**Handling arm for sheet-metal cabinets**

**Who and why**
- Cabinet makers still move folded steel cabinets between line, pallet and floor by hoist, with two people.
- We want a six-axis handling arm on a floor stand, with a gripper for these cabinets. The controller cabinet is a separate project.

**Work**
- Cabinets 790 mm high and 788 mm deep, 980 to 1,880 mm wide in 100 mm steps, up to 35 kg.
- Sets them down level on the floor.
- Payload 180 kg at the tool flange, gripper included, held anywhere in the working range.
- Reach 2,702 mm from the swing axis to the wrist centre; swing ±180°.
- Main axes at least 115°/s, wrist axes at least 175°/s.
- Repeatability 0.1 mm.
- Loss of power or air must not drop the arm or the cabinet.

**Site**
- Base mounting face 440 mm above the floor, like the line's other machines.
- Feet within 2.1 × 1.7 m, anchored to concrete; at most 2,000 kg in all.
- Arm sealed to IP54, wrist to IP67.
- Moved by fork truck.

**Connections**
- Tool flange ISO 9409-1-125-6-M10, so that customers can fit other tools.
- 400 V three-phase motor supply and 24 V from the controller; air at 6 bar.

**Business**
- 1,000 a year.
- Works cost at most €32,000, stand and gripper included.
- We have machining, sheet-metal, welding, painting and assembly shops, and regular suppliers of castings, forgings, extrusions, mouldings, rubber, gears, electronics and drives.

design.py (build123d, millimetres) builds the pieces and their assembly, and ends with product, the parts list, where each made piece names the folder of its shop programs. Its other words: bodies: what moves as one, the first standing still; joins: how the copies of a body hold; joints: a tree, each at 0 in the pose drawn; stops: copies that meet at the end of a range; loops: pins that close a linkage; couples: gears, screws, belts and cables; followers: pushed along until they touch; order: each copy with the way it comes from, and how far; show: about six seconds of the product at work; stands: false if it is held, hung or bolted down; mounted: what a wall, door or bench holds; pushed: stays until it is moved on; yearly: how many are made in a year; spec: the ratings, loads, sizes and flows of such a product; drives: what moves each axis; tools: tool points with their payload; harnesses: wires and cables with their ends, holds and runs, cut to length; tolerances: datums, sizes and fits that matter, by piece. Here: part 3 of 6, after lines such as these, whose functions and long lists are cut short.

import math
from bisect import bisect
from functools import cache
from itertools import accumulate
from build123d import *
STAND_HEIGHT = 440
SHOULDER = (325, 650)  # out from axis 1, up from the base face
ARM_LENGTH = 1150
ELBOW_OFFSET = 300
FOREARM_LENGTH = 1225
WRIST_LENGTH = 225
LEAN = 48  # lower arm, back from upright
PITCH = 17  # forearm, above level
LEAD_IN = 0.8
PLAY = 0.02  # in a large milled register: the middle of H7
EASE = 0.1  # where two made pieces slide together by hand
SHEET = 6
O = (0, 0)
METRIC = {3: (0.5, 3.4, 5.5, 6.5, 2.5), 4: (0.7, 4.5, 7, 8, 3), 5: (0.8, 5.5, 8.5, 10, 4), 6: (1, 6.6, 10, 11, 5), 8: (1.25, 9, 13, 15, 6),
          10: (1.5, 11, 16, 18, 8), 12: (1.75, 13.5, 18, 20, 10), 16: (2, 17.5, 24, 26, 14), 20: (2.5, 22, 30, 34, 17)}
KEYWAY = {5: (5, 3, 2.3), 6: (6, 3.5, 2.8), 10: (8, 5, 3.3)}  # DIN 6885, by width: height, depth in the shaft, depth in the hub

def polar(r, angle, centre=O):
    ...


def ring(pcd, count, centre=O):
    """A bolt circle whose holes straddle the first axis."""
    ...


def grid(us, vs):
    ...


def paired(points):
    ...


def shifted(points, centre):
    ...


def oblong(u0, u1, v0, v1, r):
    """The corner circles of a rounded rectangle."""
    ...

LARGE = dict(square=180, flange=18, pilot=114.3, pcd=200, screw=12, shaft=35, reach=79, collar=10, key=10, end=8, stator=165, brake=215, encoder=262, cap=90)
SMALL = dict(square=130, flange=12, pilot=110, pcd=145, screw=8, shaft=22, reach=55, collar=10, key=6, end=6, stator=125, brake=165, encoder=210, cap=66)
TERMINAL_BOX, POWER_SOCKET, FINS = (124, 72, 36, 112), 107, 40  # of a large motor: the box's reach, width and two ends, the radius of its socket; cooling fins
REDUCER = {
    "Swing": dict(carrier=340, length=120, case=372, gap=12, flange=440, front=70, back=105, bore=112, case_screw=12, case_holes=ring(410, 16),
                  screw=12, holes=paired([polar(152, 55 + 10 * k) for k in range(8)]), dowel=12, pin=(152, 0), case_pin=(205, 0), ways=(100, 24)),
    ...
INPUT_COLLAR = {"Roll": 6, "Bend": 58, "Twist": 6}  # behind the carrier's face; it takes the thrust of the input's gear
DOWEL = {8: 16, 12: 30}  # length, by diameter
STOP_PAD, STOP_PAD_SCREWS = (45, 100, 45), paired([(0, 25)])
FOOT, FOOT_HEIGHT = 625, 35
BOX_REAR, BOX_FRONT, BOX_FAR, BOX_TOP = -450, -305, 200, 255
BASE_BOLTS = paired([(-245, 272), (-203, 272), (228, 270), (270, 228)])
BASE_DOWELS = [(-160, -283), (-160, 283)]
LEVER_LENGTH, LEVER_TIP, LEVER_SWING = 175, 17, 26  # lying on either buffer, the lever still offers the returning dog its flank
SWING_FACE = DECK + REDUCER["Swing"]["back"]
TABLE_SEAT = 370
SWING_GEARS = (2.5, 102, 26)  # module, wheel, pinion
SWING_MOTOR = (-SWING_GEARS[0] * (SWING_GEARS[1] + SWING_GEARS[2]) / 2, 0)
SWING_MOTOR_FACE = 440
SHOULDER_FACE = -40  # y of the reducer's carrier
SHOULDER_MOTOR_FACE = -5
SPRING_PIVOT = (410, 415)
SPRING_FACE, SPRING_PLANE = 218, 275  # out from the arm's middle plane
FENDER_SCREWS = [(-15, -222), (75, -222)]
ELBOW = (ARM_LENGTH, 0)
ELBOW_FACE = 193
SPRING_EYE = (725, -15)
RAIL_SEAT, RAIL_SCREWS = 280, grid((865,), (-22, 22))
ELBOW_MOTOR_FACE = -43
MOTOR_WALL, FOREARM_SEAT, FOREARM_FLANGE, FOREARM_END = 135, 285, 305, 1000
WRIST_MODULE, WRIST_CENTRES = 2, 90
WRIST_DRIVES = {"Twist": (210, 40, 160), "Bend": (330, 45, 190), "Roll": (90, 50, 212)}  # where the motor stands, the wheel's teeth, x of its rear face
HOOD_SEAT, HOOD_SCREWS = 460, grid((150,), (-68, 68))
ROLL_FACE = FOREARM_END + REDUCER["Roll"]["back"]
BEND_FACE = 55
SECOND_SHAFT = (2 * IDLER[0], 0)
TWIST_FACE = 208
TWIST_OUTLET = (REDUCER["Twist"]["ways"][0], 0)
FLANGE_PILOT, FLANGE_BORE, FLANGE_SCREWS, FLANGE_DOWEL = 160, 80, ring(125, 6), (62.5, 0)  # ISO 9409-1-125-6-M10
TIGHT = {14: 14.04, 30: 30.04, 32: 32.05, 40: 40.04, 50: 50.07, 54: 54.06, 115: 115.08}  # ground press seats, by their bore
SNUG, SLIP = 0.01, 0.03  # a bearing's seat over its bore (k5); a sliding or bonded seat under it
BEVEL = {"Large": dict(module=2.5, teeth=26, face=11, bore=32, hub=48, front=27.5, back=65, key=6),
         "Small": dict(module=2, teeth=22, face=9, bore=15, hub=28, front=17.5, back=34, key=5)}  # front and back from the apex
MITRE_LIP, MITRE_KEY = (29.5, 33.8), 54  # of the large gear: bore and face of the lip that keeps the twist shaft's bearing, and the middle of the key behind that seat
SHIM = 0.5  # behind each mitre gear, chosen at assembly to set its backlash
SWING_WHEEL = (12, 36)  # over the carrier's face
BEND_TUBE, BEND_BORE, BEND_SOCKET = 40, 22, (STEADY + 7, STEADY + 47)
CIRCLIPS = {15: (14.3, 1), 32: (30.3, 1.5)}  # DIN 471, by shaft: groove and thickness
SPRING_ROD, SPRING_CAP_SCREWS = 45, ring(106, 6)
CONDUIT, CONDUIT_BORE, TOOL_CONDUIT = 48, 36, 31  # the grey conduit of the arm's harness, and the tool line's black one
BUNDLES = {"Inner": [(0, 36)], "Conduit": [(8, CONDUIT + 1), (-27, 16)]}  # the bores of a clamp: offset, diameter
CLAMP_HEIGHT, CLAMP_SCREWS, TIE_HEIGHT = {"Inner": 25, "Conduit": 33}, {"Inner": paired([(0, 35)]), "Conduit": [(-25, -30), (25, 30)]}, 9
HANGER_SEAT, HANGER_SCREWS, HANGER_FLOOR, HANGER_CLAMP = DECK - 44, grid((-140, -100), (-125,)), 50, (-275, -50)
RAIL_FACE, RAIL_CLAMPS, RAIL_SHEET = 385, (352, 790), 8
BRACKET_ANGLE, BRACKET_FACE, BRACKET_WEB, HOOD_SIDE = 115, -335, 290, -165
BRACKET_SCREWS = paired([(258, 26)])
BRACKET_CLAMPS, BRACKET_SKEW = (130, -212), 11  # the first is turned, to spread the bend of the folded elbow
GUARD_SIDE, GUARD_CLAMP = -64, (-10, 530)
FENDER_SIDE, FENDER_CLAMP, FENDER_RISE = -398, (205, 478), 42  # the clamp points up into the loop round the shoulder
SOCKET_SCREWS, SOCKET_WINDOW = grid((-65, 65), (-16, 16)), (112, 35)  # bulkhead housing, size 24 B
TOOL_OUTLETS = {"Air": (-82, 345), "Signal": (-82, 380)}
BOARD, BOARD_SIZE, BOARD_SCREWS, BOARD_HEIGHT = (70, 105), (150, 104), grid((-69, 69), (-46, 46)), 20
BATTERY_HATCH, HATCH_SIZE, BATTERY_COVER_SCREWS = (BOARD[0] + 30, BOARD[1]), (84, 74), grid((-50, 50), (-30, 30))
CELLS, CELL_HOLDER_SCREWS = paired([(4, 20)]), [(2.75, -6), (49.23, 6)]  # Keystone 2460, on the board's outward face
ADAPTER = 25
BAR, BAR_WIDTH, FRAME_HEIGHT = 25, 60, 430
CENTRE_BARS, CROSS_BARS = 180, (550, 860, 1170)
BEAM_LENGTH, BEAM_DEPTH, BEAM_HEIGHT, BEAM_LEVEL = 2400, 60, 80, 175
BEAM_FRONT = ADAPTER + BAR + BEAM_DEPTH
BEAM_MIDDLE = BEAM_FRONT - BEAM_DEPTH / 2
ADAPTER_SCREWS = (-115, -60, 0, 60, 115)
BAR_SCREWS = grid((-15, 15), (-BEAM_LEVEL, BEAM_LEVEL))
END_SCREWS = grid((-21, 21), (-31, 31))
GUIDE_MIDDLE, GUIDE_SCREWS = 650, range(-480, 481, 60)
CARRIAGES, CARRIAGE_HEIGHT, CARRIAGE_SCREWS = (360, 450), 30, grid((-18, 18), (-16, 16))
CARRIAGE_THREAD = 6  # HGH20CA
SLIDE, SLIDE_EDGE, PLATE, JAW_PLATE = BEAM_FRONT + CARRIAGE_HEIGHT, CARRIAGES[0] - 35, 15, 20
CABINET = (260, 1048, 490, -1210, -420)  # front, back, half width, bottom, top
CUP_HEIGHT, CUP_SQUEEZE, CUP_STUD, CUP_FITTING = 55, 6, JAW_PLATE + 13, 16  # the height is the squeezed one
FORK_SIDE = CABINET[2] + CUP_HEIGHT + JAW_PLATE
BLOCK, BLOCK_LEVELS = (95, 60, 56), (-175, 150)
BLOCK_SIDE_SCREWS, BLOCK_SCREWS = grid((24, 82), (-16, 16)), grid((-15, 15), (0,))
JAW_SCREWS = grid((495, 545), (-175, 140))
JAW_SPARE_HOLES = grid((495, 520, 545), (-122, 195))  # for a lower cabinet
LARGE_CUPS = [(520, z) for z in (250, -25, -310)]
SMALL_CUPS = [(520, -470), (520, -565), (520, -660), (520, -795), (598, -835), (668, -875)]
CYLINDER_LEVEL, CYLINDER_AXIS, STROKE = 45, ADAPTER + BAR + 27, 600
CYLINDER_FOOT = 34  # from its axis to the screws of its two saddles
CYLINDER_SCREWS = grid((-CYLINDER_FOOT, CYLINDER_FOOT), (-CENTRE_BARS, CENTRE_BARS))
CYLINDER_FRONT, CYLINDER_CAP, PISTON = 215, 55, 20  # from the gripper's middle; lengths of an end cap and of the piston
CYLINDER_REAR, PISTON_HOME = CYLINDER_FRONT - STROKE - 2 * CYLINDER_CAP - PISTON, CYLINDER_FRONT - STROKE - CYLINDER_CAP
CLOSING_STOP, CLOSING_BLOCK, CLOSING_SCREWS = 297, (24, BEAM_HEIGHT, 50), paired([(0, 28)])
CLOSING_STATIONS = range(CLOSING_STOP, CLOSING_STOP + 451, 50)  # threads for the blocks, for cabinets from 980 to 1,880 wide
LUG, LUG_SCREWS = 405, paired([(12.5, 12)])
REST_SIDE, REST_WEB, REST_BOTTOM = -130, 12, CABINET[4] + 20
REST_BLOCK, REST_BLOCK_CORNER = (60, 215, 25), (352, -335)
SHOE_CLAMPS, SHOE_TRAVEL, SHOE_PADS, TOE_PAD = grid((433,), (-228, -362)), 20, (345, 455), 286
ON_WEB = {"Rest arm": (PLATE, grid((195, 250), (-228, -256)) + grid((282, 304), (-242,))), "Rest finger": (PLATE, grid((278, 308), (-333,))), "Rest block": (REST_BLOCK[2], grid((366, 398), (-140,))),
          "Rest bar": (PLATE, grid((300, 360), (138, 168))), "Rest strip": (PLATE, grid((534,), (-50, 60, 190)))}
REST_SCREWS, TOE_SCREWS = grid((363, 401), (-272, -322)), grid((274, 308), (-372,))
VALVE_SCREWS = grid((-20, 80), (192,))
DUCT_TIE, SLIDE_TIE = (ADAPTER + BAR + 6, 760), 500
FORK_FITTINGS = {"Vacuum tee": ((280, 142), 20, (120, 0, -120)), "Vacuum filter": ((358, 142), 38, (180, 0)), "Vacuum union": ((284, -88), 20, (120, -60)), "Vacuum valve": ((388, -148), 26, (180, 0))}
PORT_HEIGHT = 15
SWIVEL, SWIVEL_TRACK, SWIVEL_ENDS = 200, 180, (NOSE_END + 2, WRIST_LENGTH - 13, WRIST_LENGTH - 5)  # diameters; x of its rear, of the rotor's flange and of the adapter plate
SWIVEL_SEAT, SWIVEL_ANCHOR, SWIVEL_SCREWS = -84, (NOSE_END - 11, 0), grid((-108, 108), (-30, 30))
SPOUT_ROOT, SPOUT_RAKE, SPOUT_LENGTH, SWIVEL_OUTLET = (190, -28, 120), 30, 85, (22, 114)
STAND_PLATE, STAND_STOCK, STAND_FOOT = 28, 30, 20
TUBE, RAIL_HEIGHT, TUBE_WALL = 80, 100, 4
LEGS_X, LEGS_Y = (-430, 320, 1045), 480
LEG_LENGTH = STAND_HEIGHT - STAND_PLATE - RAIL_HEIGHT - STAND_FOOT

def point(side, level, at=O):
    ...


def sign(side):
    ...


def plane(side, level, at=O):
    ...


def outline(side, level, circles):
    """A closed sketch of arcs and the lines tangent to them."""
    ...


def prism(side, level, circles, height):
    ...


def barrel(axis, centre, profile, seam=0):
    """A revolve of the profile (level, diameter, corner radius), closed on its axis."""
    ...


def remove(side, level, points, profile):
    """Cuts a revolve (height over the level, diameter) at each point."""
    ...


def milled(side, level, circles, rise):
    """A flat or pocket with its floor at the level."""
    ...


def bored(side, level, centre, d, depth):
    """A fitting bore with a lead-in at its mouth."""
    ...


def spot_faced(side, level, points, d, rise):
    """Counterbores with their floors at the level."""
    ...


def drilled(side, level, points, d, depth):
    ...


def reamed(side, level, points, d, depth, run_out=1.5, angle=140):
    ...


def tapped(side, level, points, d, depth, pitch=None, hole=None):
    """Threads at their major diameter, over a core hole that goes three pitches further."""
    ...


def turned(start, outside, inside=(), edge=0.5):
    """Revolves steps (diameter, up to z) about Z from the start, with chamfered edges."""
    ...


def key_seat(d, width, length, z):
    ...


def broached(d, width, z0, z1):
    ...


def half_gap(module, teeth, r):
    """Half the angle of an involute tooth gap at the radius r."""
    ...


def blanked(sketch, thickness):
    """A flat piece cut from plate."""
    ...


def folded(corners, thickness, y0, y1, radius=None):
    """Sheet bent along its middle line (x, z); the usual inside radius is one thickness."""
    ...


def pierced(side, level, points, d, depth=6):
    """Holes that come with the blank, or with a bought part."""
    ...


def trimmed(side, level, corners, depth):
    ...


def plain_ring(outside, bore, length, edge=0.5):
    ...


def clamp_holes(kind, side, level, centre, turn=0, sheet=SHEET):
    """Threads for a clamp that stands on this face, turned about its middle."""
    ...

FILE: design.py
def make_harness_fender():
    """Angle at the turntable's edge, with a sloping ear for the clamp; x across the robot, y to its rear."""
    seat, top = TABLE_SEAT + 3, 500
    ear = [(-x, z) for x, z in (polar(v, FENDER_RISE + 90, polar(u, FENDER_RISE, FENDER_CLAMP)) for u, v in ((-42, -46), (38, -46), (38, 46)))]
    with BuildPart() as fender:
        folded([(-200, seat + SHEET / 2), (FENDER_SIDE - SHEET / 2, seat + SHEET / 2), (FENDER_SIDE - SHEET / 2, 545)], SHEET, -270, 34)
        trimmed("-X", FENDER_SIDE - 10, [(-150, 360), (-150, 396), *ear, (ear[2][0] + 42, top), (40, top), (40, 550), (-280, 550), (-280, 360)], 220)
        trimmed("+Z", seat + SHEET + 1, [(-190, -100), (-320, -100), (-345, -150), (-345, -160), (-190, -160)], SHEET + 2)
        pierced("+Z", seat + SHEET, [(y, -x) for x, y in FENDER_SCREWS], 9)
        clamp_holes("Conduit", "+X", FENDER_SIDE, (-FENDER_CLAMP[0], FENDER_CLAMP[1]), 180 - FENDER_RISE)
    return fender.part


def make_harness_rail():
    foot, face = RAIL_SEAT + RAIL_SHEET / 2, RAIL_FACE - RAIL_SHEET / 2
    with BuildPart() as rail:
        folded([(888, foot), (835, foot), (835, face), (285, face)], RAIL_SHEET, -43, 43, 12)
        drilled("-Z", RAIL_SEAT, RAIL_SCREWS, 9, RAIL_SHEET + 1)
        for x in RAIL_CLAMPS:
            clamp_holes("Conduit", "+Z", RAIL_FACE, (x, 0), sheet=RAIL_SHEET)
    return rail.part


def make_elbow_bracket():
    """x away from axis 3, z out from the middle plane."""
    face, web, foot = -BRACKET_FACE - SHEET / 2, BRACKET_WEB - SHEET / 2, SHEET / 2 - HOOD_SIDE
    with BuildPart() as bracket:
        folded([(72, face), (web - 60, face), (web, face - 60), (web, foot), (244, foot)], SHEET, -65, 65)
        for s in (-1, 1):  # the strip widens to an eight-sided plate under the clamp
            trimmed("+Z", face + SHEET, [(x, s * y) for x, y in ((60, 32), (72, 32), (105, 62), (145, 62), (185, 43), (300, 43), (300, 70), (60, 70))], 200)
        tapped("-Z", -HOOD_SIDE, BRACKET_SCREWS, 6, SHEET + 2.5)
        clamp_holes("Conduit", "+Z", -BRACKET_FACE, (BRACKET_CLAMPS[0], 0), BRACKET_SKEW)
        clamp_holes("Conduit", "+X", BRACKET_WEB, (0, -BRACKET_CLAMPS[1]), -90)
    return bracket.part


def make_motor_hood():
    """Over the wrist motors' plugs; x across the arm, y to its rear."""
    with BuildPart() as hood:
        folded([(80, HOOD_SEAT + SHEET / 2), (HOOD_SIDE + SHEET / 2, HOOD_SEAT + SHEET / 2), (HOOD_SIDE + SHEET / 2, 195)], SHEET, -164, 160)
        trimmed("+Z", 470, [(-175, -52), (-90, -52), (-80, -62), (-80, -170), (-175, -170)], 290)
        trimmed("-X", -175, [(50, 470), (50, 448), (104, 405), (104, 262), (116, 260), (160, 260), (160, 230), (125, 195), (125, 190), (170, 190), (170, 470)], 270)
        add(prism("-X", HOOD_SIDE + SHEET + 1, oblong(-32, 58, 318, 412, 10), SHEET + 2), mode=Mode.SUBTRACT)  # window
        pierced("+Z", HOOD_SEAT + SHEET, [(y, -x) for x, y in HOOD_SCREWS], 6.6)
        pierced("-X", HOOD_SIDE, [polar(v, 90 - BRACKET_ANGLE, polar(u, 180 - BRACKET_ANGLE)) for u, v in BRACKET_SCREWS], 6.6)
        pierced("-X", HOOD_SIDE, [(-x, z) for x, z in TOOL_OUTLETS.values()], 16.5)
    return hood.part


def make_stop_lever():
    with BuildPart() as lever:
        with BuildSketch(mode=Mode.PRIVATE) as blank:
            add(Face(outline("+Z", 0, [(0, 0, 30), (LEVER_LENGTH, 0, LEVER_TIP / 2)])))
        blanked(blank.sketch, 25)
        bored("+Z", 25, O, 26, 25.5)
    return lever.part


def make_battery_board():
    with BuildPart() as board:
        with BuildSketch():
            Rectangle(*BOARD_SIZE)
            with Locations(*BOARD_SCREWS):
                Circle(1.6, mode=Mode.SUBTRACT)
            with Locations(*CELLS), Locations(*CELL_HOLDER_SCREWS):
                Circle(1.32, mode=Mode.SUBTRACT)
        extrude(amount=1.6)
    return board.part


# ---- Gripper

ON_FACE = (Align.CENTER, Align.CENTER, Align.MIN)


def make_adapter_plate():
    with BuildPart() as plate:
        with Locations((0, 0, -5)):
            Box(2 * CENTRE_BARS + BAR_WIDTH + 20, FRAME_HEIGHT, ADAPTER + 5, align=ON_FACE)
        bored("-Z", -5, O, FLANGE_PILOT + EASE, 5)  # ISO 9409-1-125-6-M10
        reamed("-Z", 0, [FLANGE_DOWEL], 10, 11)
        drilled("-Z", 0, FLANGE_SCREWS, 11, ADAPTER + 0.5)
        drilled("-Z", 0, [TWIST_OUTLET], 20, ADAPTER + 0.5)  # to the twist reducer's grease plug
        drilled("-Z", -5, grid((-CENTRE_BARS, CENTRE_BARS), ADAPTER_SCREWS), 9, ADAPTER + 5.5)
        tapped("-Z", -5, VALVE_SCREWS, 6, 14)
        tapped("-Z", -5, SWIVEL_SCREWS, 5, 14)
        for s in (-1, 1):
            milled("-Z", ADAPTER - 6, oblong(-140, 140, s * 135 - 35, s * 135 + 35, 20), ADAPTER - 1)  # lightening pockets
    return plate.part


def bar_blank():
    Box(BAR_WIDTH, FRAME_HEIGHT, BAR, align=ON_FACE)
    spot_faced("-Z", 9, BAR_SCREWS, 15, 9)
    drilled("-Z", 9, BAR_SCREWS, 9, BAR - 8.5)


def make_centre_bar():
    with BuildPart() as bar:
        bar_blank()
        tapped("-Z", 0, grid((0,), ADAPTER_SCREWS), 8, 18)
        tapped("+Z", BAR, paired([(0, CYLINDER_LEVEL - CYLINDER_FOOT), (0, CYLINDER_LEVEL + CYLINDER_FOOT)]), 6, 14)
    return bar.part


def make_cross_bar():
    with BuildPart() as bar:
        bar_blank()
        tapped("+Y", FRAME_HEIGHT / 2, [(0, BAR / 2)], 5, 13)
    return bar.part


def make_beam():
    """Extruded along x, with its front face on top."""
    half = BEAM_DEPTH / 2
    with BuildPart() as beam:
        with BuildSketch(Plane.YZ):
            Rectangle(BEAM_HEIGHT, BEAM_DEPTH)
            Polygon(*BEAM_HOLLOW, align=None, mode=Mode.SUBTRACT)
        extrude(amount=BEAM_LENGTH / 2, both=True)
        tapped("-Z", -half, [(s * y + u, 0) for s in (-1, 1) for y in (CENTRE_BARS, *CROSS_BARS) for u in (-15, 15)], 8, 17)
        tapped("+Z", half, [(s * GUIDE_MIDDLE + u, 0) for s in (-1, 1) for u in GUIDE_SCREWS], 5, 13)
        tapped("+Z", half, shifted(BLOCK_SCREWS, (REST_SIDE + BLOCK[1] / 2, 0)) + [(s * (BEAM_LENGTH / 2 - 25), 0) for s in (-1, 1)], 8, 17)
        tapped("+Z", half, [p for s in (-1, 1) for y in CLOSING_STATIONS for p in shifted(CLOSING_SCREWS, (s * y, 0))], 8, 19)
        tapped("+Y", BEAM_HEIGHT / 2, [(s * DUCT_TIE[1], DUCT_TIE[0] - BEAM_MIDDLE) for s in (-1, 1)], 5, 12)
        for side in ("-X", "+X"):
            tapped(side, sign(side) * BEAM_LENGTH / 2, [p[::-1] for p in END_SCREWS], 6, 18)
    return beam.part


BEAM_HOLLOW = [(-35, -8), (-22, -19), (22, -19), (35, -8), (35, 8), (22, 19), (-22, 19), (-35, 8)]


def make_end_plate():
    with BuildPart() as plate:
        with BuildSketch(mode=Mode.PRIVATE) as blank:
            RectangleRounded(BEAM_DEPTH + 14, FRAME_HEIGHT, 3)
            RectangleRounded(BEAM_DEPTH - 12, 2 * BEAM_LEVEL - BEAM_HEIGHT - 10, 6, mode=Mode.SUBTRACT)
            with Locations((0, -BEAM_LEVEL), (0, BEAM_LEVEL)), Locations(*grid((-21, 0, 21), (-31, -10, 10, 31))):
                Circle(3.5, mode=Mode.SUBTRACT)
        blanked(blank.sketch, 6)
    return plate.part


def make_closing_block():
    """Bridges the guide rail, and carries the shock absorber level with the slide plate."""
    length, _, height = CLOSING_BLOCK
    with BuildPart() as block:
        Box(*CLOSING_BLOCK, align=ON_FACE)
        milled("-Z", 20, oblong(-length - 2, length + 2, -13, 13, 9), 20)
        spot_faced("+Z", height - 10, CLOSING_SCREWS, 15, 10)
        drilled("+Z", height - 10, CLOSING_SCREWS, 9, height - 9.5)
        tapped("+X", length / 2, [(0, CARRIAGE_HEIGHT + PLATE / 2)], 12, length + 2, pitch=1)  # M12 x 1
    return block.part


def make_end_stop():
    """Keeps the slide on its rails when the piston rod is uncoupled."""
    with BuildPart() as stop:
        Box(40, 66, 45, align=ON_FACE)
        spot_faced("+Z", 35, [O], 15, 10)
        drilled("+Z", 35, [O], 9, 35.5)
    return stop.part


def make_hose_duct():
    with BuildPart() as duct:
        folded([(-11.5, 36), (-11.5, 1), (30, 1), (30, 20)], 2, -340, 340)
        pierced("+Z", 2, [(0, y - CROSS_BARS[1]) for y in CROSS_BARS] + paired([(DUCT_TIE[0] - ADAPTER - BAR / 2, CROSS_BARS[1] - DUCT_TIE[1])]), 5.5)
    return duct.part


def make_slide_plate():
    with BuildPart() as plate:
        with BuildSketch(mode=Mode.PRIVATE) as blank:
            add(Face(outline("+Z", 0, oblong(SLIDE_EDGE, FORK_SIDE + JAW_PLATE, -FRAME_HEIGHT / 2, FRAME_HEIGHT / 2, 6))))
            add([Face(outline("+Z", 0, oblong(*span, -105, 105, 15))) for span in ((345, 392), (445, 540))], mode=Mode.SUBTRACT)
        blanked(blank.sketch, PLATE)
        drilled("+Z", PLATE, [p for u in CARRIAGES for p in paired(shifted(CARRIAGE_SCREWS, (u, BEAM_LEVEL)))], 5.5, PLATE + 0.5)
        drilled("+Z", PLATE, paired(shifted(LUG_SCREWS, (LUG, CYLINDER_LEVEL))), 6.6, PLATE + 0.5)
        tapped("+Z", PLATE, [p for z in BLOCK_LEVELS for p in paired(shifted(BLOCK_SCREWS, (FORK_SIDE - BLOCK[1] / 2, z)))], 8, PLATE + 3)
        for side in ("-Y", "+Y"):
            tapped(side, sign(side) * FRAME_HEIGHT / 2, [(SLIDE_TIE, PLATE / 2)], 5, 12)
    return plate.part


def make_rod_lug():
    """z along the piston rod, x toward the slide plate."""
    reach = SLIDE - CYLINDER_AXIS
    with BuildPart() as lug:
        with Locations((reach / 2 - 9, 0)):
            Box(reach + 18, 40, 25)
        drilled("+Z", 12.5, [O], 12.5, 25.2)
        tapped("+X", reach, [(v, 0) for _, v in LUG_SCREWS], 6, 18)
    return lug.part


def make_corner_block():
    length, width, height = BLOCK
    with BuildPart() as block:
        Box(length, width, height, align=(Align.MIN, Align.CENTER, Align.CENTER))
        spot_faced("+X", length - 20, BLOCK_SCREWS, 15, 20)
        drilled("+X", length - 20, BLOCK_SCREWS, 9, length - 19.5)
        tapped("-Y", -width / 2, BLOCK_SIDE_SCREWS, 8, 23)
    return block.part


def profile_plate(corners, thickness, radius=3, holes=(), d=0):
    """Plate cut to an outline with rounded corners."""
    with BuildSketch(mode=Mode.PRIVATE) as blank:
        Polygon(*(c[:2] for c in corners), align=None)
        for corner in corners:
            if r := corner[2] if len(corner) > 2 else radius:
                fillet(blank.vertices().sort_by_distance(corner[:2])[0], r)
        if holes:
            with Locations(*holes):
                Circle(d / 2, mode=Mode.SUBTRACT)
    blanked(blank.sketch, thickness)


def make_fork_plate():
    back = SLIDE + PLATE
    with BuildPart() as plate:
        profile_plate([(back, -215), (562, -215), (562, -135), (325, -135, 12), (325, 108, 30), (562, 100), (562, 182), (back, 186)], JAW_PLATE)
        drilled("+Z", JAW_PLATE, [p for z in BLOCK_LEVELS for p in shifted(BLOCK_SIDE_SCREWS, (back, z))] + JAW_SCREWS + grid((420,), BLOCK_LEVELS), 9, JAW_PLATE + 0.5)
        drilled("+Z", JAW_PLATE, [(290, 48)], 22, JAW_PLATE + 0.5)
        tapped("+Z", JAW_PLATE, [at for at, _, _ in FORK_FITTINGS.values()], 6, JAW_PLATE + 3)
    return plate.part


def make_jaw():
    with BuildPart() as jaw:
        profile_plate([(480, -915), (702, -915), (702, -848), (662, -848), (560, -755), (560, 295), (480, 295)], JAW_PLATE, 14)
        drilled("+Z", JAW_PLATE, LARGE_CUPS + SMALL_CUPS, 12.5, JAW_PLATE + 0.5)
        tapped("+Z", JAW_PLATE, JAW_SCREWS + JAW_SPARE_HOLES, 8, JAW_PLATE + 3)
    return jaw.part


def make_rest_web():
    """The notch between its two feet passes the cylinders' hoses."""
    with BuildPart() as web:
        profile_plate([(BEAM_FRONT, -215), (160, -215), (160, -300), (265, -300), (265, -346), (322, -346), (322, -208), (258, -208), (258, -172), (352, -172), (352, -300), (412, -300), (412, -382), (454, -382),
                       (454, -150), (556, -90), (556, 205), (BEAM_FRONT, 205), (BEAM_FRONT, 140), (270, 110, 20), (270, -110, 20), (BEAM_FRONT, -140)], REST_WEB, 5)
        drilled("+Z", REST_WEB, paired(shifted(BLOCK_SIDE_SCREWS, (BEAM_FRONT, BEAM_LEVEL))), 9, REST_WEB + 0.5)
        tapped("+Z", REST_WEB, [p for _, points in ON_WEB.values() for p in points], 8, REST_WEB + 3)
        tapped("+Z", REST_WEB, SHOE_CLAMPS, 10, REST_WEB + 3)
    return web.part


def web_plate(name, corners):
    thickness, holes = ON_WEB[name]
    with BuildPart() as plate:
        profile_plate(corners, thickness)
        drilled("+Z", thickness, holes + TOE_SCREWS * (name == "Rest finger"), 9, thickness + 0.5)
    return plate.part


def make_rest_arm():
    """Doubles the web at the root of the finger, which butts against it."""
    return web_plate("Rest arm", [(178, -274), (326, -274), (326, -212), (254, -212), (254, -135), (208, -135), (208, -208), (178, -208)])


def make_rest_finger():
    return web_plate("Rest finger", [(262, REST_BOTTOM + 4), (321, REST_BOTTOM + 4), (321, -275), (262, -275)])


def make_rest_bar():
    """Stiffens the web's upper edge."""
    return web_plate("Rest bar", [(280, 120), (513, 120), (513, 186), (280, 186)])


def make_rest_strip():
    """Guards the web's front edge."""
    return web_plate("Rest strip", [(515, -75), (562, -75), (562, 205), (515, 205)])


def make_rest_block():
    length, height, thickness = REST_BLOCK
    with BuildPart() as block:
        with Locations(REST_BLOCK_CORNER):
            Box(length, height, thickness, align=Align.MIN)
        drilled("+Z", thickness, ON_WEB["Rest block"][1], 9, thickness + 0.5)
        tapped("+Z", thickness, REST_SCREWS, 8, 18)
    return block.part


def make_rest_plate():
    """Keeps the shoe beside its block while the clamps are loose."""
    with BuildPart() as plate:
        profile_plate([(335, -338), (500, -342), (500, -262), (335, -258)], PLATE)
        drilled("+Z", PLATE, REST_SCREWS, 9, PLATE + 0.5)
    return plate.part


def make_rest_shoe():
    guide = REST_BLOCK_CORNER[0] + REST_BLOCK[0] + 0.5
    with BuildPart() as shoe:
        with BuildSketch(mode=Mode.PRIVATE) as blank:
            Polygon((325, REST_BOTTOM), (472, REST_BOTTOM), (472, -346), (454, -346), (454, -185), (guide, -185), (guide, -346), (325, -346), align=None)
            fillet(blank.vertices(), 4)
            with Locations(*SHOE_CLAMPS):
                SlotCenterToCenter(SHOE_TRAVEL, 12, rotation=90, mode=Mode.SUBTRACT)
        blanked(blank.sketch, PLATE)
        tapped("-Y", REST_BOTTOM, grid(SHOE_PADS, (PLATE / 2,)), 6, 14)
    return shoe.part


def make_rest_toe():
    with BuildPart() as toe:
        profile_plate([(248, REST_BOTTOM), (321, REST_BOTTOM), (321, -349), (262, -349), (262, -322), (248, -322)], REST_WEB)
        tapped("+Z", REST_WEB, TOE_SCREWS, 8, REST_WEB + 3)
        tapped("-Y", REST_BOTTOM, [(TOE_PAD, REST_WEB / 2)], 6, 14)
    return toe.part


# ---- Stand

def make_stand_plate():
    """The base's seat is milled flat to 0.1 and drilled once the stand is welded, and stays bare"""
    with BuildPart() as plate:
        profile_plate([(-490, -560), (-460, -590), (360, -590), (360, 590), (-460, 590), (-490, 560)], STAND_STOCK, 5)
        milled("+Z", STAND_PLATE, oblong(-505, 375, -FOOT / 2 - 10, FOOT / 2 + 10, 11), STAND_STOCK - STAND_PLATE)
        tapped("+Z", STAND_PLATE, BASE_BOLTS, 20, STAND_PLATE + 5)
        reamed("+Z", STAND_PLATE, BASE_DOWELS, 20, STAND_PLATE + 1)
    return plate.part


def box_tube(height, length):
    with BuildPart() as tube:
        with BuildSketch():
            RectangleRounded(TUBE, height, 2 * TUBE_WALL)
            RectangleRounded(TUBE - 2 * TUBE_WALL, height - 2 * TUBE_WALL, TUBE_WALL, mode=Mode.SUBTRACT)
        extrude(amount=length)
    return tube.part

def make_stand_rail():
    return box_tube(RAIL_HEIGHT, LEGS_X[2] - LEGS_X[0] + TUBE)


def make_stand_cross_rail():
    return box_tube(RAIL_HEIGHT, 2 * LEGS_Y - TUBE)


def make_stand_leg():
    return box_tube(TUBE, LEG_LENGTH)


def make_stand_foot():
    with BuildPart() as foot:
        profile_plate([(-120, -250), (55, -250), (210, -30), (210, 160), (0, 160), (-120, -20)], STAND_FOOT, 5, [(-80, -205), (40, -190), (165, 110), (20, 115)], 22)
    return foot.part


def leg_gusset(height):
    with BuildPart() as gusset:
        profile_plate([(12, 0), (160, 0), (160, 20), (15, height), (0, height), (0, 12)], 12, 0)
    return gusset.part


def make_stand_gusset():
    return leg_gusset(215)


def make_tall_gusset():
    """On the front legs' outer sides, up over the rail."""
    return leg_gusset(LEG_LENGTH + RAIL_HEIGHT - 12)


def make_stand_rib():
    with BuildPart() as rib:
        profile_plate([(0, -90), (15, -90), (62, -15), (62, 0), (0, 0)], 12, 0)
    return rib.part


def make_rail_cap():
    with BuildPart() as cap:
        profile_plate([(-38, -48), (38, -48), (38, 48), (-38, 48)], 3, 6, [O], 4)
    return cap.part


# ---- Bought parts

@cache
def cap_screw(d, length):
    _, _, head, _, key = METRIC[d]
    with BuildPart() as screw:
        add(barrel("Z", O, [(-length, d - 1), (0.5 - length, d), (0, d), (0, head), (0.9 * d, head), (d, head - 0.2 * d)]))
        with BuildSketch(Plane.XY.offset(d)):
            RegularPolygon(key / 2, 6, major_radius=False)
        extrude(amount=-0.55 * d, mode=Mode.SUBTRACT)
    return screw.part


def hexagon(flats, z0, z1):
    extrude(Face(Wire.make_polygon([(*polar(flats / math.sqrt(3), 60 * k), z0) for k in range(6)])), z1 - z0)


def hex_bolt(d, length, flats, head):
    with BuildPart() as bolt:
        hexagon(flats, 0, head)
        turned(-length, [(d, 0.5)])
    return bolt.part


def hex_nut(d, flats, height):
    with BuildPart() as nut:
        hexagon(flats, 0, height)
        pierced("+Z", height, [O], d, height)
    return nut.part


def circlip(d):
    floor, thickness = CIRCLIPS[d]
    with BuildPart() as clip:
        with BuildSketch():
            Circle(0.62 * d)
            Circle(floor / 2, mode=Mode.SUBTRACT)
            Rectangle(d, 2, align=(Align.MIN, Align.CENTER), mode=Mode.SUBTRACT)
        extrude(amount=-thickness)
    return clip.part


def round_part(start, *steps, bore=0, edge=0.5):
    with BuildPart() as piece:
        turned(start, steps, [(bore, steps[-1][1])] * bool(bore), edge)
    return piece.part


def parallel_key(width, length):
    return prism("+X", 0, [(0, s * (length - width) / 2, width / 2) for s in (-1, 1)], KEYWAY[width][0])


def inner_ring(bore, outside, width):
    return plain_ring(bore + 0.32 * (outside - bore) - 0.04, bore, width, 0.3)


def outer_ring(bore, outside, width):
    """With its balls and seals, which stand back from the faces."""
    with BuildPart() as piece:
        turned(0, [(outside, width)], [(outside - 0.3 * (outside - bore), 0.3), (bore + 0.32 * (outside - bore) + 0.04, width - 0.3), (outside - 0.3 * (outside - bore), width)], 0)
    return piece.part


def notched_square(side, notch):
    """A motor's section, with its corners cleared for the flange screws."""
    h = side / 2
    quarter = [(h, notch - h), (h, h - notch), (h - notch + 3, h - notch), (h - notch, h - notch + 3)]
    return [polar(math.hypot(*p), math.degrees(math.atan2(p[1], p[0])) + 90 * k) for k in range(4) for p in quarter]


def motor_sockets(motor):
    """Place and level of the power and encoder sockets: on the back of the brake, but for a large motor's power, which enters its terminal box."""
    sockets = {name: ((motor["cap"] / 2 + 16, s * motor["square"] / 9), -motor["brake"]) for name, s in (("power", 1), ("encoder", -1))}
    return {"power": ((POWER_SOCKET, 0), -TERMINAL_BOX[3]), "encoder": (polar(motor["cap"] / 2 + 16, 60), -motor["brake"])} if motor is LARGE else sockets


def motor_stator(motor):
    side, notch = motor["square"], 2.4 * motor["screw"]
    with BuildPart() as stator:
        with BuildSketch():
            RectangleRounded(side, side, 2 * motor["screw"] - 4)
        extrude(amount=-motor["flange"])
        with BuildSketch(Plane.XY.offset(-motor["flange"])):
            if motor is LARGE:
                Circle(side / 2 - 2)
                with PolarLocations(side / 2 - 2, FINS):
                    Rectangle(14, 6, mode=Mode.SUBTRACT)
            else:
                Polygon(*notched_square(side - 4, notch), align=None)
                with PolarLocations(side / 2 - 2, 4), GridLocations(0, side / 11, 1, 7):
                    Rectangle(8, side / 30, mode=Mode.SUBTRACT)  # cooling ribs
        extrude(amount=motor["flange"] - motor["stator"])
        if motor is LARGE:
            reach, width, front, back = TERMINAL_BOX
            add([prism("-Z", -front, oblong(side / 3, reach, -width / 2, width / 2, 10), back - front), prism("-Z", -back, [(POWER_SOCKET, 0, 14)], 12)])
        turned(-1, [(motor["pilot"] - 0.03, 4)])
        remove("+Z", 0, [O], [(-motor["stator"], side / 2), (-motor["flange"], side / 2), (-motor["flange"], motor["shaft"] + 8.06), (4, motor["shaft"] + 8.06)])
        pierced("+Z", 0, ring(motor["pcd"], 4), METRIC[motor["screw"]][1], motor["flange"])
        add(prism("-Z", 0, [(0, 0, 61.4)], 1.6) - prism("-Z", 0, [(0, 0, 58.7)], 1.6), mode=Mode.SUBTRACT)  # O-ring groove
    return stator.part


def motor_brake(motor):
    side, sockets = motor["square"], motor_sockets(motor)
    with BuildPart() as brake:
        if motor is LARGE:
            add(barrel("Z", O, [(-motor["brake"], side - 24, 6), (-motor["stator"] - 20, side - 18), (-motor["stator"] - 12, side - 4), (-motor["stator"], side - 4)]))
            add(prism("-Z", -motor["brake"], [(*sockets["encoder"][0], 10)], 12))
            pierced("+Z", -motor["stator"], [O], motor["shaft"] + 0.06, motor["brake"] - motor["stator"])
        else:
            with BuildSketch(Plane.XY.offset(-motor["stator"])):
                Polygon(*notched_square(side - 6, 2.4 * motor["screw"] - 1), align=None)
                Circle(motor["shaft"] / 2 + 0.03, mode=Mode.SUBTRACT)
            extrude(amount=motor["stator"] - motor["brake"])
            with BuildSketch(Plane.XY.offset(-motor["brake"])), Locations(*(at for at, _ in sockets.values())):
                RectangleRounded(side / 7, side / 6, 3)
            extrude(amount=-12)
    return brake.part


def motor_encoder(motor):
    taper, edge = (12, 16) if motor is LARGE else (4, 6)
    with BuildPart() as encoder:
        add(barrel("Z", O, [(-motor["encoder"], motor["cap"] - taper, edge), (-motor["brake"], motor["cap"])]))
        pierced("+Z", -motor["brake"], [O], 11, 22)
    return encoder.part


def motor_key(motor):
    """Length and middle of the shaft's key."""
    return (56 if motor is LARGE else 36), (motor["collar"] + motor["reach"]) / 2


def motor_rotor(motor):
    with BuildPart() as rotor:
        turned(-motor["brake"] - 20, [(10, 1 - motor["brake"]), (motor["shaft"], 0.1 - motor["stator"]), (motor["square"] / 2 - 2, -motor["flange"] - 0.1),
                                      (motor["shaft"] + 8, motor["collar"]), (motor["shaft"], motor["reach"])])
        key_seat(motor["shaft"], motor["key"], *motor_key(motor))
        pierced("+Z", motor["reach"], [O], motor["end"], 22)
    return rotor.part


def main_bearings(unit):
    """Bore and width of a reducer's two angular-contact bearings, and where they lie."""
    width = round(unit["length"] / 7)
    return round(0.91 * unit["carrier"]), width, (-unit["length"] + width / 2, -unit["length"] / 2 - 2)


def reducer_case(name):
    unit = REDUCER[name]
    with BuildPart() as case:
        turned(-unit["length"], [(unit["case"] - 0.04, -unit["back"]), (unit["flange"], -unit["front"])] + [(unit["case"], -unit["gap"])] * (unit["gap"] < unit["front"]),
               [(unit["carrier"] + 1, -unit["gap"] - 5), (unit["carrier"] + 10, -unit["gap"])], LEAD_IN)
        if name == "Swing":  # a collar, fluted round the screws
            turned(-unit["front"] - 1, [(unit["flange"] - 4, -unit["front"] + 32)], [(unit["case"] - 4, -unit["front"] + 32)], LEAD_IN)
            remove("+Z", -unit["front"], unit["case_holes"], [(0, 32), (33, 32)])
        pierced("+Z", -unit["front"], unit["case_holes"], unit["case_screw"] if name == "Shoulder" else METRIC[unit["case_screw"]][1], unit["back"] - unit["front"])
        pierced("-Z", -unit["back"], [unit["case_pin"]], unit["dowel"], DOWEL[unit["dowel"]] / 2)
    return case.part


def reducer_carrier(name):
    unit = REDUCER[name]
    d, (waist, width, (rear, front)) = unit["carrier"] - 0.04, main_bearings(unit)
    with BuildPart() as carrier:
        turned(-unit["length"], [(d, rear - 0.04), (waist - 0.06, rear + width + 0.04), (d, front - 0.04), (waist - 0.06, front + width + 0.04), (d, 0)],
               [(unit["bore"], -60), (140, 0)] if name == "Swing" else [(unit["bore"], 0)])
        if name == "Bend":
            remove("+Z", 0, unit["holes"], [(-unit["length"], 17), (12 - unit["length"], 17), (12 - unit["length"], 11), (0, 11)])
        elif name == "Roll":
            pierced("+Z", 0, unit["holes"], 9, unit["length"])
        else:
            pierced("+Z", 0, unit["holes"], unit["screw"], 2 * unit["screw"] + 2)
        pierced("+Z", 0, [unit["pin"]], unit["dowel"], DOWEL[unit["dowel"]] / 2)
        pierced("+Z", 0, [TWIST_OUTLET] if name == "Twist" else [polar(unit["ways"][0], a) for a in (0, 120, 240)], unit["ways"][1], unit["length"] + 1)
        if name == "Twist":
            turned(-5.9, [(unit["bore"] + 2, 0)], edge=0)  # closed toward the tool
        if name in INPUT_COLLAR:
            remove("+Z", -INPUT_COLLAR[name], [O], [(-8.1, unit["bore"] + 6.1), (0.1, unit["bore"] + 6.1)])
    return carrier.part


def reducer_bearing(name):
    bore, width, _ = main_bearings(REDUCER[name])
    return plain_ring(REDUCER[name]["carrier"] + 1, bore, width, 0)


def lip_seal(shaft, outside, width):
    with BuildPart() as seal:
        turned(0, [(outside, width)], [(shaft + 3, width - 2), (shaft - 0.08, width)], 0)
    return seal.part


def reducer_seal(name):
    return lip_seal(REDUCER[name]["carrier"], REDUCER[name]["carrier"] + 10, 5)


def swing_input():
    with BuildPart() as gear:
        turned(-85, [(109.5, -60), (110.02, -44), (122, SWING_WHEEL[0]), (TIGHT[115], 38), (110.02, 54)], [(96, 54)])
        key_seat(115, 10, 20, sum(SWING_WHEEL) / 2)
    return gear.part


def motor_input(length):
    """The input gear that comes with a main reducer, z from the motor's face."""
    with BuildPart() as gear:
        turned(LARGE["collar"], [(57, 92), (40, length)], [(LARGE["shaft"], LARGE["reach"] + 2), (9, 102), (15, length)])
        broached(LARGE["shaft"], LARGE["key"], LARGE["collar"], LARGE["reach"])
    return gear.part


def roll_input():
    with BuildPart() as gear:
        turned(-110, [(76, -82.1), (REDUCER["Roll"]["bore"] - 0.06, -14), (REDUCER["Roll"]["bore"] + 6, -6)], [(54, -79), (BEND_TUBE + 4, -6)])
        broached(54, 6, -110, -80)
    return gear.part


def bevel_input(size, name, length):
    """A wrist reducer's input shaft, z from the apex of its bevel gear."""
    gear = BEVEL[size]
    end, key = (MITRE_LIP[1], MITRE_KEY) if size == "Large" else (gear["front"], (gear["front"] + gear["back"]) / 2)
    with BuildPart() as shaft:
        turned(-gear["back"] - length, [(REDUCER[name]["bore"] + 6, 8 - gear["back"] - length),
                                        (REDUCER[name]["bore"] - 0.06, -gear["back"]), (TIGHT.get(gear["bore"], gear["bore"] + SNUG), -end - 0.5)])
        key_seat(gear["bore"], gear["key"], 2 * gear["key"] + 2, -key)
        if name == "Twist":
            pierced("+Z", -end - 0.5, [O], 5, 11)
    return shaft.part


def mitre_gear(size):
    """Apex at the origin, teeth toward +Z, one of them centred on +X."""
    gear = BEVEL[size]
    module, teeth = gear["module"], gear["teeth"]
    cone = module * teeth / math.sqrt(2)
    toe = 1 - gear["face"] / cone
    on_cone = lambda height, k=1, across=0: Vector((cone + height) / math.sqrt(2), across, (height - cone) / math.sqrt(2)) * k
    heel = on_cone(-2 * module)
    with BuildPart() as piece:
        revolve(Face(Wire.make_polygon([(gear["bore"] / 2, 0, -gear["front"]), (math.sqrt(2) * cone * toe - gear["front"], 0, -gear["front"]), on_cone(module, toe), on_cone(module), heel,
                                        (gear["hub"] / 2, 0, heel.Z), (gear["hub"] / 2, 0, SHIM - gear["back"]), (gear["bore"] / 2, 0, SHIM - gear["back"])])), Axis.Z)
        flank = [polar(r, half_gap(module, teeth * math.sqrt(2), r)) for r in (cone + k * module for k in (-1.25, -0.4, 0.3, 1.15))]
        corners = flank + [(u, -v) for u, v in flank[::-1]]
        with PolarLocations(0, teeth, 180 / teeth):
            add(Solid.make_loft([Wire.make_polygon([on_cone(u - cone, k, v) for u, v in corners]) for k in (toe - 0.03, 1.05)], ruled=True), mode=Mode.SUBTRACT)
        broached(gear["bore"], gear["key"], -gear["back"], 10 - MITRE_KEY if size == "Large" else 0)
        if size == "Large":
            turned(-MITRE_LIP[1], [(gear["bore"] + 2, -gear["front"])], [(MITRE_LIP[0], -gear["front"])], 0)
    return piece.part


def spring_eye(way):
    add(barrel("Z", O, [(-35, 142, 8), (35, 142, 8)], seam=90 + 90 * way))
    add(prism("+X", way * 40, oblong(-42, 42, -32, 32, 10), way * 50))
    remove("+Z", 0, [O], [(-35, 72), (-20, 72), (-20, 79.98), (35 - LEAD_IN, 79.98), (35, 80 + 2 * LEAD_IN)])  # bearing seat N7, with its shoulder
    pierced("+Z", 35, SPRING_CAP_SCREWS, 5, 14)


def gas_spring_rod():
    """The lower eye, the rod and its guard tube."""
    with BuildPart() as rod:
        add(barrel("X", O, [(72, 104, 10), (560, 104)]))
        add(prism("+X", 95, [(0, 0, 48.5)], 470), mode=Mode.SUBTRACT)
        add(prism("+X", 90, [(0, 0, SPRING_ROD / 2)], 470))
        spring_eye(1)
    return rod.part


def gas_spring_cylinder():
    with BuildPart() as cylinder:
        add(barrel("X", O, [(-600, 94), (-85, 94, 8)]))
        add(prism("+X", -600, [(0, 0, SPRING_ROD / 2 + 0.04)], 470), mode=Mode.SUBTRACT)
        add(prism("+Z", 30, oblong(-140, -95, -30, 10, 5), 35))  # charging valve
        spring_eye(-1)
    return cylinder.part


def shoulder_pad():
    """The screws' heads lie deep in it, on the backing plate."""
    with BuildPart() as block:
        Box(*STOP_PAD, align=ON_FACE)
        fillet(block.edges().filter_by(Axis.Z), 4)
        remove("+Z", 0, STOP_PAD_SCREWS, [(0, 9), (4, 9), (4, 15), (STOP_PAD[2], 15)])
    return block.part


def harness_clamp(kind):
    """Foot on z = 0, the bundles along x."""
    bores, height = BUNDLES[kind], CLAMP_HEIGHT[kind]
    with BuildPart() as clamp:
        add(prism("+Z", 0, [(*p, 8) for p in CLAMP_SCREWS[kind]], 4))
        Box(36, 60, 4, align=ON_FACE)
        Box(36, 32, height, align=ON_FACE)
        add(prism("+X", -18, [(y, height, d / 2 + 3) for y, d in bores], 36))
        for y, d in bores:
            pierced("+X", 18, [(y, height)], d, 36)
        pierced("+Z", 4, CLAMP_SCREWS[kind], 6.6)
    return clamp.part


def tie_mount():
    """The line along x."""
    with BuildPart() as mount:
        Box(24, 16, TIE_HEIGHT, align=ON_FACE)
        with Locations((-8, 0, 6), (8, 0, 6)):
            Box(5, 16, 2, mode=Mode.SUBTRACT)
        remove("+Z", 0, [O], [(0, 5.5), (3, 5.5), (3, 9.5), (TIE_HEIGHT, 9.5)])
    return mount.part


def bulkhead():
    with BuildPart() as union:
        turned(-22, [(14, -14), (16, 5), (14, 14)])
        hexagon(22, 0, 5)
    return union.part


def earth_stud():
    """Screwed into the plate, whose face is z = 0; the ring lug lies under its nut."""
    with BuildPart() as stud:
        turned(-SHEET, [(5, 10)], edge=0.3)
        hexagon(8, 1.2, 6)
    return stud.part


def panel_socket():
    with BuildPart() as socket:
        add([prism("+Z", 0, oblong(-70, 70, -21.5, 21.5, 4), 4), prism("+Z", 0, oblong(-60, 60, -21, 21, 4), 18), prism("-Z", 0, oblong(-55, 55, -17, 17, 3), 12)])
        pierced("+Z", 4, SOCKET_SCREWS, 4.5)
    return socket.part


def guide_rail():
    with BuildPart() as rail:
        Box(1000, 20, 17.5, align=ON_FACE)
        pierced("+X", 500, [(-10, 12), (10, 12)], 5, 1000)
        remove("+Z", 0, grid(GUIDE_SCREWS, (0,)), [(0, 6), (9, 6), (9, 9.5), (18, 9.5)])
    return rail.part


def guide_carriage():
    with BuildPart() as carriage:
        with Locations((0, 0, 4.6)):
            Box(78, 44, CARRIAGE_HEIGHT - 4.6, align=ON_FACE)
        Box(78, 20.1, 17.55, align=ON_FACE, mode=Mode.SUBTRACT)
        add([prism("+X", -39, [(y, 12, 2.45)], 78) for y in (-10, 10)])
        pierced("+Z", CARRIAGE_HEIGHT, CARRIAGE_SCREWS, 5, CARRIAGE_THREAD)
    return carriage.part


def diamond_pin(d):
    """The upper half bears only on two lands, along y, and leaves its hole 0.1 each way along x."""
    half = DOWEL[d] / 2
    with BuildPart() as pin:
        add(barrel("Z", O, [(0, d - 1), (1, d), (half, d), (half, d - 2 * PLAY), (2 * half - 1, d - 2 * PLAY), (2 * half, d - 1)]))
        with BuildSketch(Plane.XY.offset(half)):
            Circle(d)
            Polygon((0.35 * d, 0), (0, 0.7 * d), (-0.35 * d, 0), (0, -0.7 * d), align=None, mode=Mode.SUBTRACT)
        extrude(amount=half, mode=Mode.SUBTRACT)
    return pin.part


def air_cylinder():
    """Along z, the rod toward +z."""
    with BuildPart() as cylinder:
        add(prism("+Z", CYLINDER_REAR, oblong(-27, 27, -27, 27, 3), CYLINDER_FRONT - CYLINDER_REAR))
        add([prism("+Z", s * CENTRE_BARS - 12, oblong(-27, 27, -CYLINDER_FOOT - 8, CYLINDER_FOOT + 8, 2), 24) for s in (-1, 1)])
        remove("+Z", 0, [O], [(CYLINDER_REAR + CYLINDER_CAP, 40), (CYLINDER_FRONT - CYLINDER_CAP, 40), (CYLINDER_FRONT - CYLINDER_CAP, 16.06), (CYLINDER_FRONT, 16.06)])
        pierced("+X", 27, CYLINDER_SCREWS, 6.6, 54)
    return cylinder.part


def suction_cup(d):
    """Stud along +z from the jaw's face."""
    with BuildPart() as cup:
        add(barrel("Z", O, [(-CUP_HEIGHT, d), (4 - CUP_HEIGHT, d), (-34, 0.8 * d), (-24, 0.8 * d), (-18, 26), (0, 26), (0, 12), (CUP_STUD - 1, 12), (CUP_STUD, 10)]))
        remove("+Z", -CUP_HEIGHT, [O], [(0, d - 12), (10, 0.6 * d)])
        pierced("+Z", CUP_STUD, [O], 6, CUP_STUD + CUP_HEIGHT)
    return cup.part


def valve_box():
    top = FRAME_HEIGHT / 2
    with BuildPart() as box:
        add([prism("+Z", top, oblong(-55, 48, -60, 120, 6), 82), prism("-X", -5, oblong(-45, 105, top - 38, top + 10, 5), 3)])
        pierced("-X", -8, VALVE_SCREWS, 6.6)
    return box.part


def spout():
    """The face of the swivel's inlets, in the wrist's coordinates: y up, z along the tool line, which leaves to the side and is raked back from the gripper."""
    return Pos(SPOUT_ROOT) * Rot(Z=-SPOUT_RAKE) * Rot(X=90)


def swivel_stator():
    """The ring, the lug that anchors it on the tilting body, and the inlet with its conduit clamp."""
    rear, flange, _ = SWIVEL_ENDS
    with BuildPart() as stator:
        add(barrel("X", O, [(rear, SWIVEL, 6), (flange - 0.1, SWIVEL)], seam=90))
        add(prism("-Z", SWIVEL_SEAT, oblong(SWIVEL_ANCHOR[0] - 9, rear + 8, -12, 12, 3), 10))
        add(spout() * prism("-Z", 0, oblong(-10, 10, -20, 20, 3), 5))
        add(prism("+Z", SWIVEL_TRACK / 2, oblong(rear + 1, rear + 16, SPOUT_ROOT[1] - 6, 4, 3), SPOUT_ROOT[2] + 18 - SWIVEL_TRACK / 2) - spout() * prism("+Z", -1, [(0, 0, 60)], 40))
        add([spout() * prism("+Z", -4, oblong(-8, 8, 17, 23, 1), SPOUT_LENGTH + 12), spout() * prism("+Z", SPOUT_LENGTH - 8, [(0, 0, TOOL_CONDUIT / 2 + 4)], 16)])
        add(spout() * prism("+Z", SPOUT_LENGTH - 9, [(0, 0, TOOL_CONDUIT / 2 + 0.5)], 18), mode=Mode.SUBTRACT)
        add(prism("+X", rear, [(0, 0, SWIVEL_TRACK / 2)], flange - rear), mode=Mode.SUBTRACT)
        pierced("-Z", SWIVEL_SEAT - 10, [SWIVEL_ANCHOR], 6.6, 10)
    return stator.part


def swivel_rotor():
    """The sleeve, and its flange with the outlets on top."""
    rear, flange, plate = SWIVEL_ENDS
    y, z = SWIVEL_OUTLET
    with BuildPart() as rotor:
        add(barrel("X", O, [(rear + 1, SWIVEL_TRACK - 0.08), (flange, SWIVEL_TRACK - 0.08), (flange, SWIVEL + 10), (plate, SWIVEL + 10)], seam=-90))
        add(prism("-X", plate, oblong(-116, 116, -38, 38, 8), 5))
        add(prism("-X", plate, oblong(-y, y, SWIVEL / 2 + 2, z + 11, 2), 15))
        pierced("+X", plate, [O], FLANGE_PILOT + 1, plate - rear)
        pierced("+X", plate, SWIVEL_SCREWS, 5.5)
    return rotor.part


def fork_fitting(name):
    """Push-in ports round a hub, which stands on a solid M6 stud; the inlet along x."""
    _, reach, angles = FORK_FITTINGS[name]
    with BuildPart() as fitting:
        turned(-9, [(6, 0), (17, PORT_HEIGHT + 9)])
        add([Rot(Z=a - angles[0]) * prism("+X", 4.5, [(0, PORT_HEIGHT, 7)], reach - 4.5) for a in angles])
        if name == "Vacuum filter":
            add(barrel("X", (0, PORT_HEIGHT), [(10 - reach, 28, 5), (reach - 10, 28, 5)]))
        if name == "Vacuum valve":
            add(prism("+Z", PORT_HEIGHT + 9, oblong(-14, 14, -3, 3, 2), 8))
    return fitting.part


def clamp_lever():
    with BuildPart() as lever:
        turned(-PLATE - REST_WEB, [(10, 0), (24, 26)])
        add(prism("+Z", 15, [(0, 0, 10), (54, 0, 5)], 10))
    return lever.part


def cabinet():
    """The workpiece: a folded shell, open toward the robot."""
    front, back, half, bottom, top = CABINET
    with BuildPart() as shell:
        add(prism("+X", front, oblong(-half, half, bottom, top, 4), back - front))
        add(prism("+X", front + 0.8, oblong(0.8 - half, half - 0.8, bottom + 0.8, top - 0.8, 3.2), back - front - 1.6), mode=Mode.SUBTRACT)
        add(prism("+X", front, oblong(35 - half, half - 35, bottom + 20, top - 45, 3), 2), mode=Mode.SUBTRACT)
        pierced("-Y", -half, [(498, -1070)], 45)
    return shell.part


def core_plug():
    with BuildPart() as plug:
        turned(-7, [(60.04, 0)])
        pierced("+Z", 0, [O], 56, 5)
    return plug.part


def grease_plug(collar):
    with BuildPart() as plug:
        turned(-8, [(10, 0)] + [(14, collar)] * bool(collar))
        with BuildSketch(Plane.XY.offset(collar)):
            RegularPolygon(2.5, 6, major_radius=False)
        extrude(amount=-5, mode=Mode.SUBTRACT)
    return plug.part


# ---- Where everything stands

def seat(side, level, at=O):
    return plane(side, level, at).location


def spot(frame, x=0, y=0, z=0):
    return [round(c, 4) for c in (frame * Pos(x, y, z)).position]


def way(frame, side="+Z"):
    return [round(c, 7) for c in (frame * Pos(point(side, sign(side)))).position - frame.position]


FLOOR = Location()
BASE = Pos(0, 0, STAND_HEIGHT)
ARM_FRAME = BASE * seat("-Y", 0, SHOULDER) * Rot(Z=90 + LEAN)
UPPER = BASE * Pos(point("Y", 0, polar(ARM_LENGTH, 90 + LEAN, SHOULDER))) * Rot(Y=-PITCH)
FOREARM = UPPER * Pos(0, 0, ELBOW_OFFSET)
SHAFTS = FOREARM * seat("+X", 0)
WRIST = FOREARM * Pos(FOREARM_LENGTH, 0, 0)
SECOND = WRIST * Pos(*SECOND_SHAFT)
SPOUT = WRIST * spout()
HAND = WRIST * Pos(WRIST_LENGTH, 0, 0)
TOOL = HAND * seat("+X", 0)
BRACKET = UPPER * seat("-Y", 0) * Rot(Z=BRACKET_ANGLE)
PANEL = BASE * seat("+X", BOX_REAR - SHEET)
BATTERY = PANEL * Pos(*BATTERY_HATCH, -3)
PINS = [("turntable", BASE * seat("-Y", 0, SPRING_PIVOT)), ("lower arm", ARM_FRAME * Pos(*SPRING_EYE))]
SPRING_LINE = PINS[1][1].position - PINS[0][1].position
EYES = [(name, Pos(spot(pin, z=SPRING_PLANE)) * seat("-Y", 0) * Rot(Z=math.degrees(math.atan2(SPRING_LINE.Z, SPRING_LINE.X))))
        for name, (_, pin) in zip(("spring rod", "spring cylinder"), PINS)]
JAWS = [("near jaw", -1), ("far jaw", 1)]
CYLINDERS = {s: HAND * seat("-Y" if s < 0 else "+Y", 0, (CYLINDER_AXIS, s * CYLINDER_LEVEL)) for _, s in JAWS}


def meshing(angle, wheel, pinion):
    """The turn of a pinion that stands at this angle from its wheel."""
    return angle + 180 + 180 / pinion + angle * wheel / pinion


# Motors: size, body, flange, turn of the rotor
MOTORS = {"Swing": (LARGE, "turntable", BASE * seat("-Z", SWING_MOTOR_FACE, SWING_MOTOR) * Rot(Z=90), 90 + 180 / SWING_GEARS[2]),
          "Shoulder": (LARGE, "turntable", BASE * seat("-Y", SHOULDER_MOTOR_FACE, SHOULDER) * Rot(Z=180), 0),
          "Elbow": (LARGE, "upper arm", UPPER * seat("-Y", ELBOW_MOTOR_FACE) * Rot(Z=90), 0)}
for (name, (angle, teeth, _)), turn in zip(WRIST_DRIVES.items(), (90, 90, -90)):
    MOTORS[name] = (SMALL, "upper arm", SHAFTS * Pos(*polar(WRIST_CENTRES, angle), MOTOR_WALL) * Rot(Z=turn), meshing(angle, teeth, 2 * WRIST_CENTRES // WRIST_MODULE - teeth) - turn)

# Reducers: carrier's face, bodies of the case and of the carrier
REDUCERS = {"Swing": (BASE * seat("+Z", SWING_FACE), "frame", "turntable"), "Shoulder": (ARM_FRAME * seat("-Z", -SHOULDER_FACE), "lower arm", "turntable"),
            "Elbow": (UPPER * seat("-Y", -ELBOW_FACE), "upper arm", "lower arm"), "Roll": (FOREARM * seat("+X", ROLL_FACE), "upper arm", "wrist"),
            "Bend": (WRIST * seat("-Z", BEND_FACE), "fork", "wrist"), "Twist": (WRIST * seat("+X", TWIST_FACE), "fork", "hand")}
CARRIERS = {"Shoulder": BASE * seat("+Y", SHOULDER_FACE, SHOULDER), "Elbow": ARM_FRAME * seat("+Z", ELBOW_FACE, ELBOW)}
LARGE_BEVELS = [("bend shaft", WRIST * seat("+X", 0)), ("bend input", WRIST * seat("-Z", 0))]
SMALL_BEVELS = [("twist shaft", WRIST * seat("+X", 0)), ("cross shaft", WRIST), ("second shaft", SECOND), ("twist input", SECOND * seat("-X", 0))]
CLAMPS = [("frame", BASE * Pos(*HANGER_CLAMP, HANGER_FLOOR)), ("turntable", BASE * seat("+Y", GUARD_SIDE, GUARD_CLAMP) * Rot(Z=90)), ("turntable", BASE * seat("+Y", FENDER_SIDE, FENDER_CLAMP) * Rot(Z=180 - FENDER_RISE)),
          *(("lower arm", ARM_FRAME * Pos(x, 0, RAIL_FACE)) for x in RAIL_CLAMPS),
          ("upper arm", BRACKET * Pos(BRACKET_CLAMPS[0], 0, -BRACKET_FACE) * Rot(Z=BRACKET_SKEW)), ("upper arm", BRACKET * Pos(BRACKET_WEB, 0, -BRACKET_CLAMPS[1]) * Rot(Y=90))]

BLUE, BLACK, WHITE, YELLOW, OCHRE = "#0a62d0 paint", "#17181a paint", "#e8eae8 paint", "#f2cf3c paint", "#c9a050 paint"
IRON, ALLOY, ALUMINIUM, STEEL = "ductile iron", "aluminium A356", "aluminium 6061-T6", "mild steel S235"
GEAR_STEEL, SHAFT_STEEL, TUBE_STEEL, TRACK_STEEL = "case-hardening steel 16MnCr5", "alloy steel 42CrMo4", "structural steel S355", "steel C45"
PIECES, PLACES = {}, {}


def on(body, frame, side="+Z", level=0, points=(O,)):
    return [(body, frame * seat(side, level, p)) for p in points]


def moved(places, *steps):
    return [(body, at * step) for body, at in places for step in steps]


def made(name, material, finish, places):
    PIECES[name], PLACES[name] = {"folder": name.lower().replace(" ", "_"), "material": material, "finish": finish}, places


def bought(name, what, places, finish=None, material="steel", **more):
    PIECES[name], PLACES[name] = {"bought": what, **({"finish": finish, "material": material} if finish else {}), **more}, places


def screws(name, d, length, places, finish=None):
    """Class 12.9 with thread locker: at full torque, but at half where the head bears on aluminium or less than two diameters of aluminium thread engage.
    Faces and screws that close a grease room also get liquid gasket."""
    bought(name, f"ISO4762 M{d}x{length}", places, finish)


def dowels(name, d, places, turns=None):
    """Half in each piece of a joint. Diamond pins are turned, to be free toward the register."""
    if turns:
        places = [(body_name, at * Rot(Z=turn)) for (body_name, at), turn in zip(places, turns)]
    bought(name, f"{'diamond locating pin' if turns else 'ISO2338'} {d}x{DOWEL[d]}", moved(places, Pos(0, 0, -DOWEL[d] / 2)), "steel" if turns else None)


def threads(d, points, z0, z1, male=False, pitch=None):
    return [{"male": male, "d": d, "pitch": pitch or METRIC[d][0], "from": [*p, z0], "to": [*p, z1]} for p in points]


def keyed(body, frame, d, width, *levels):
    return [(body, frame * Pos(d / 2 - KEYWAY[width][1], 0, z)) for z in levels]
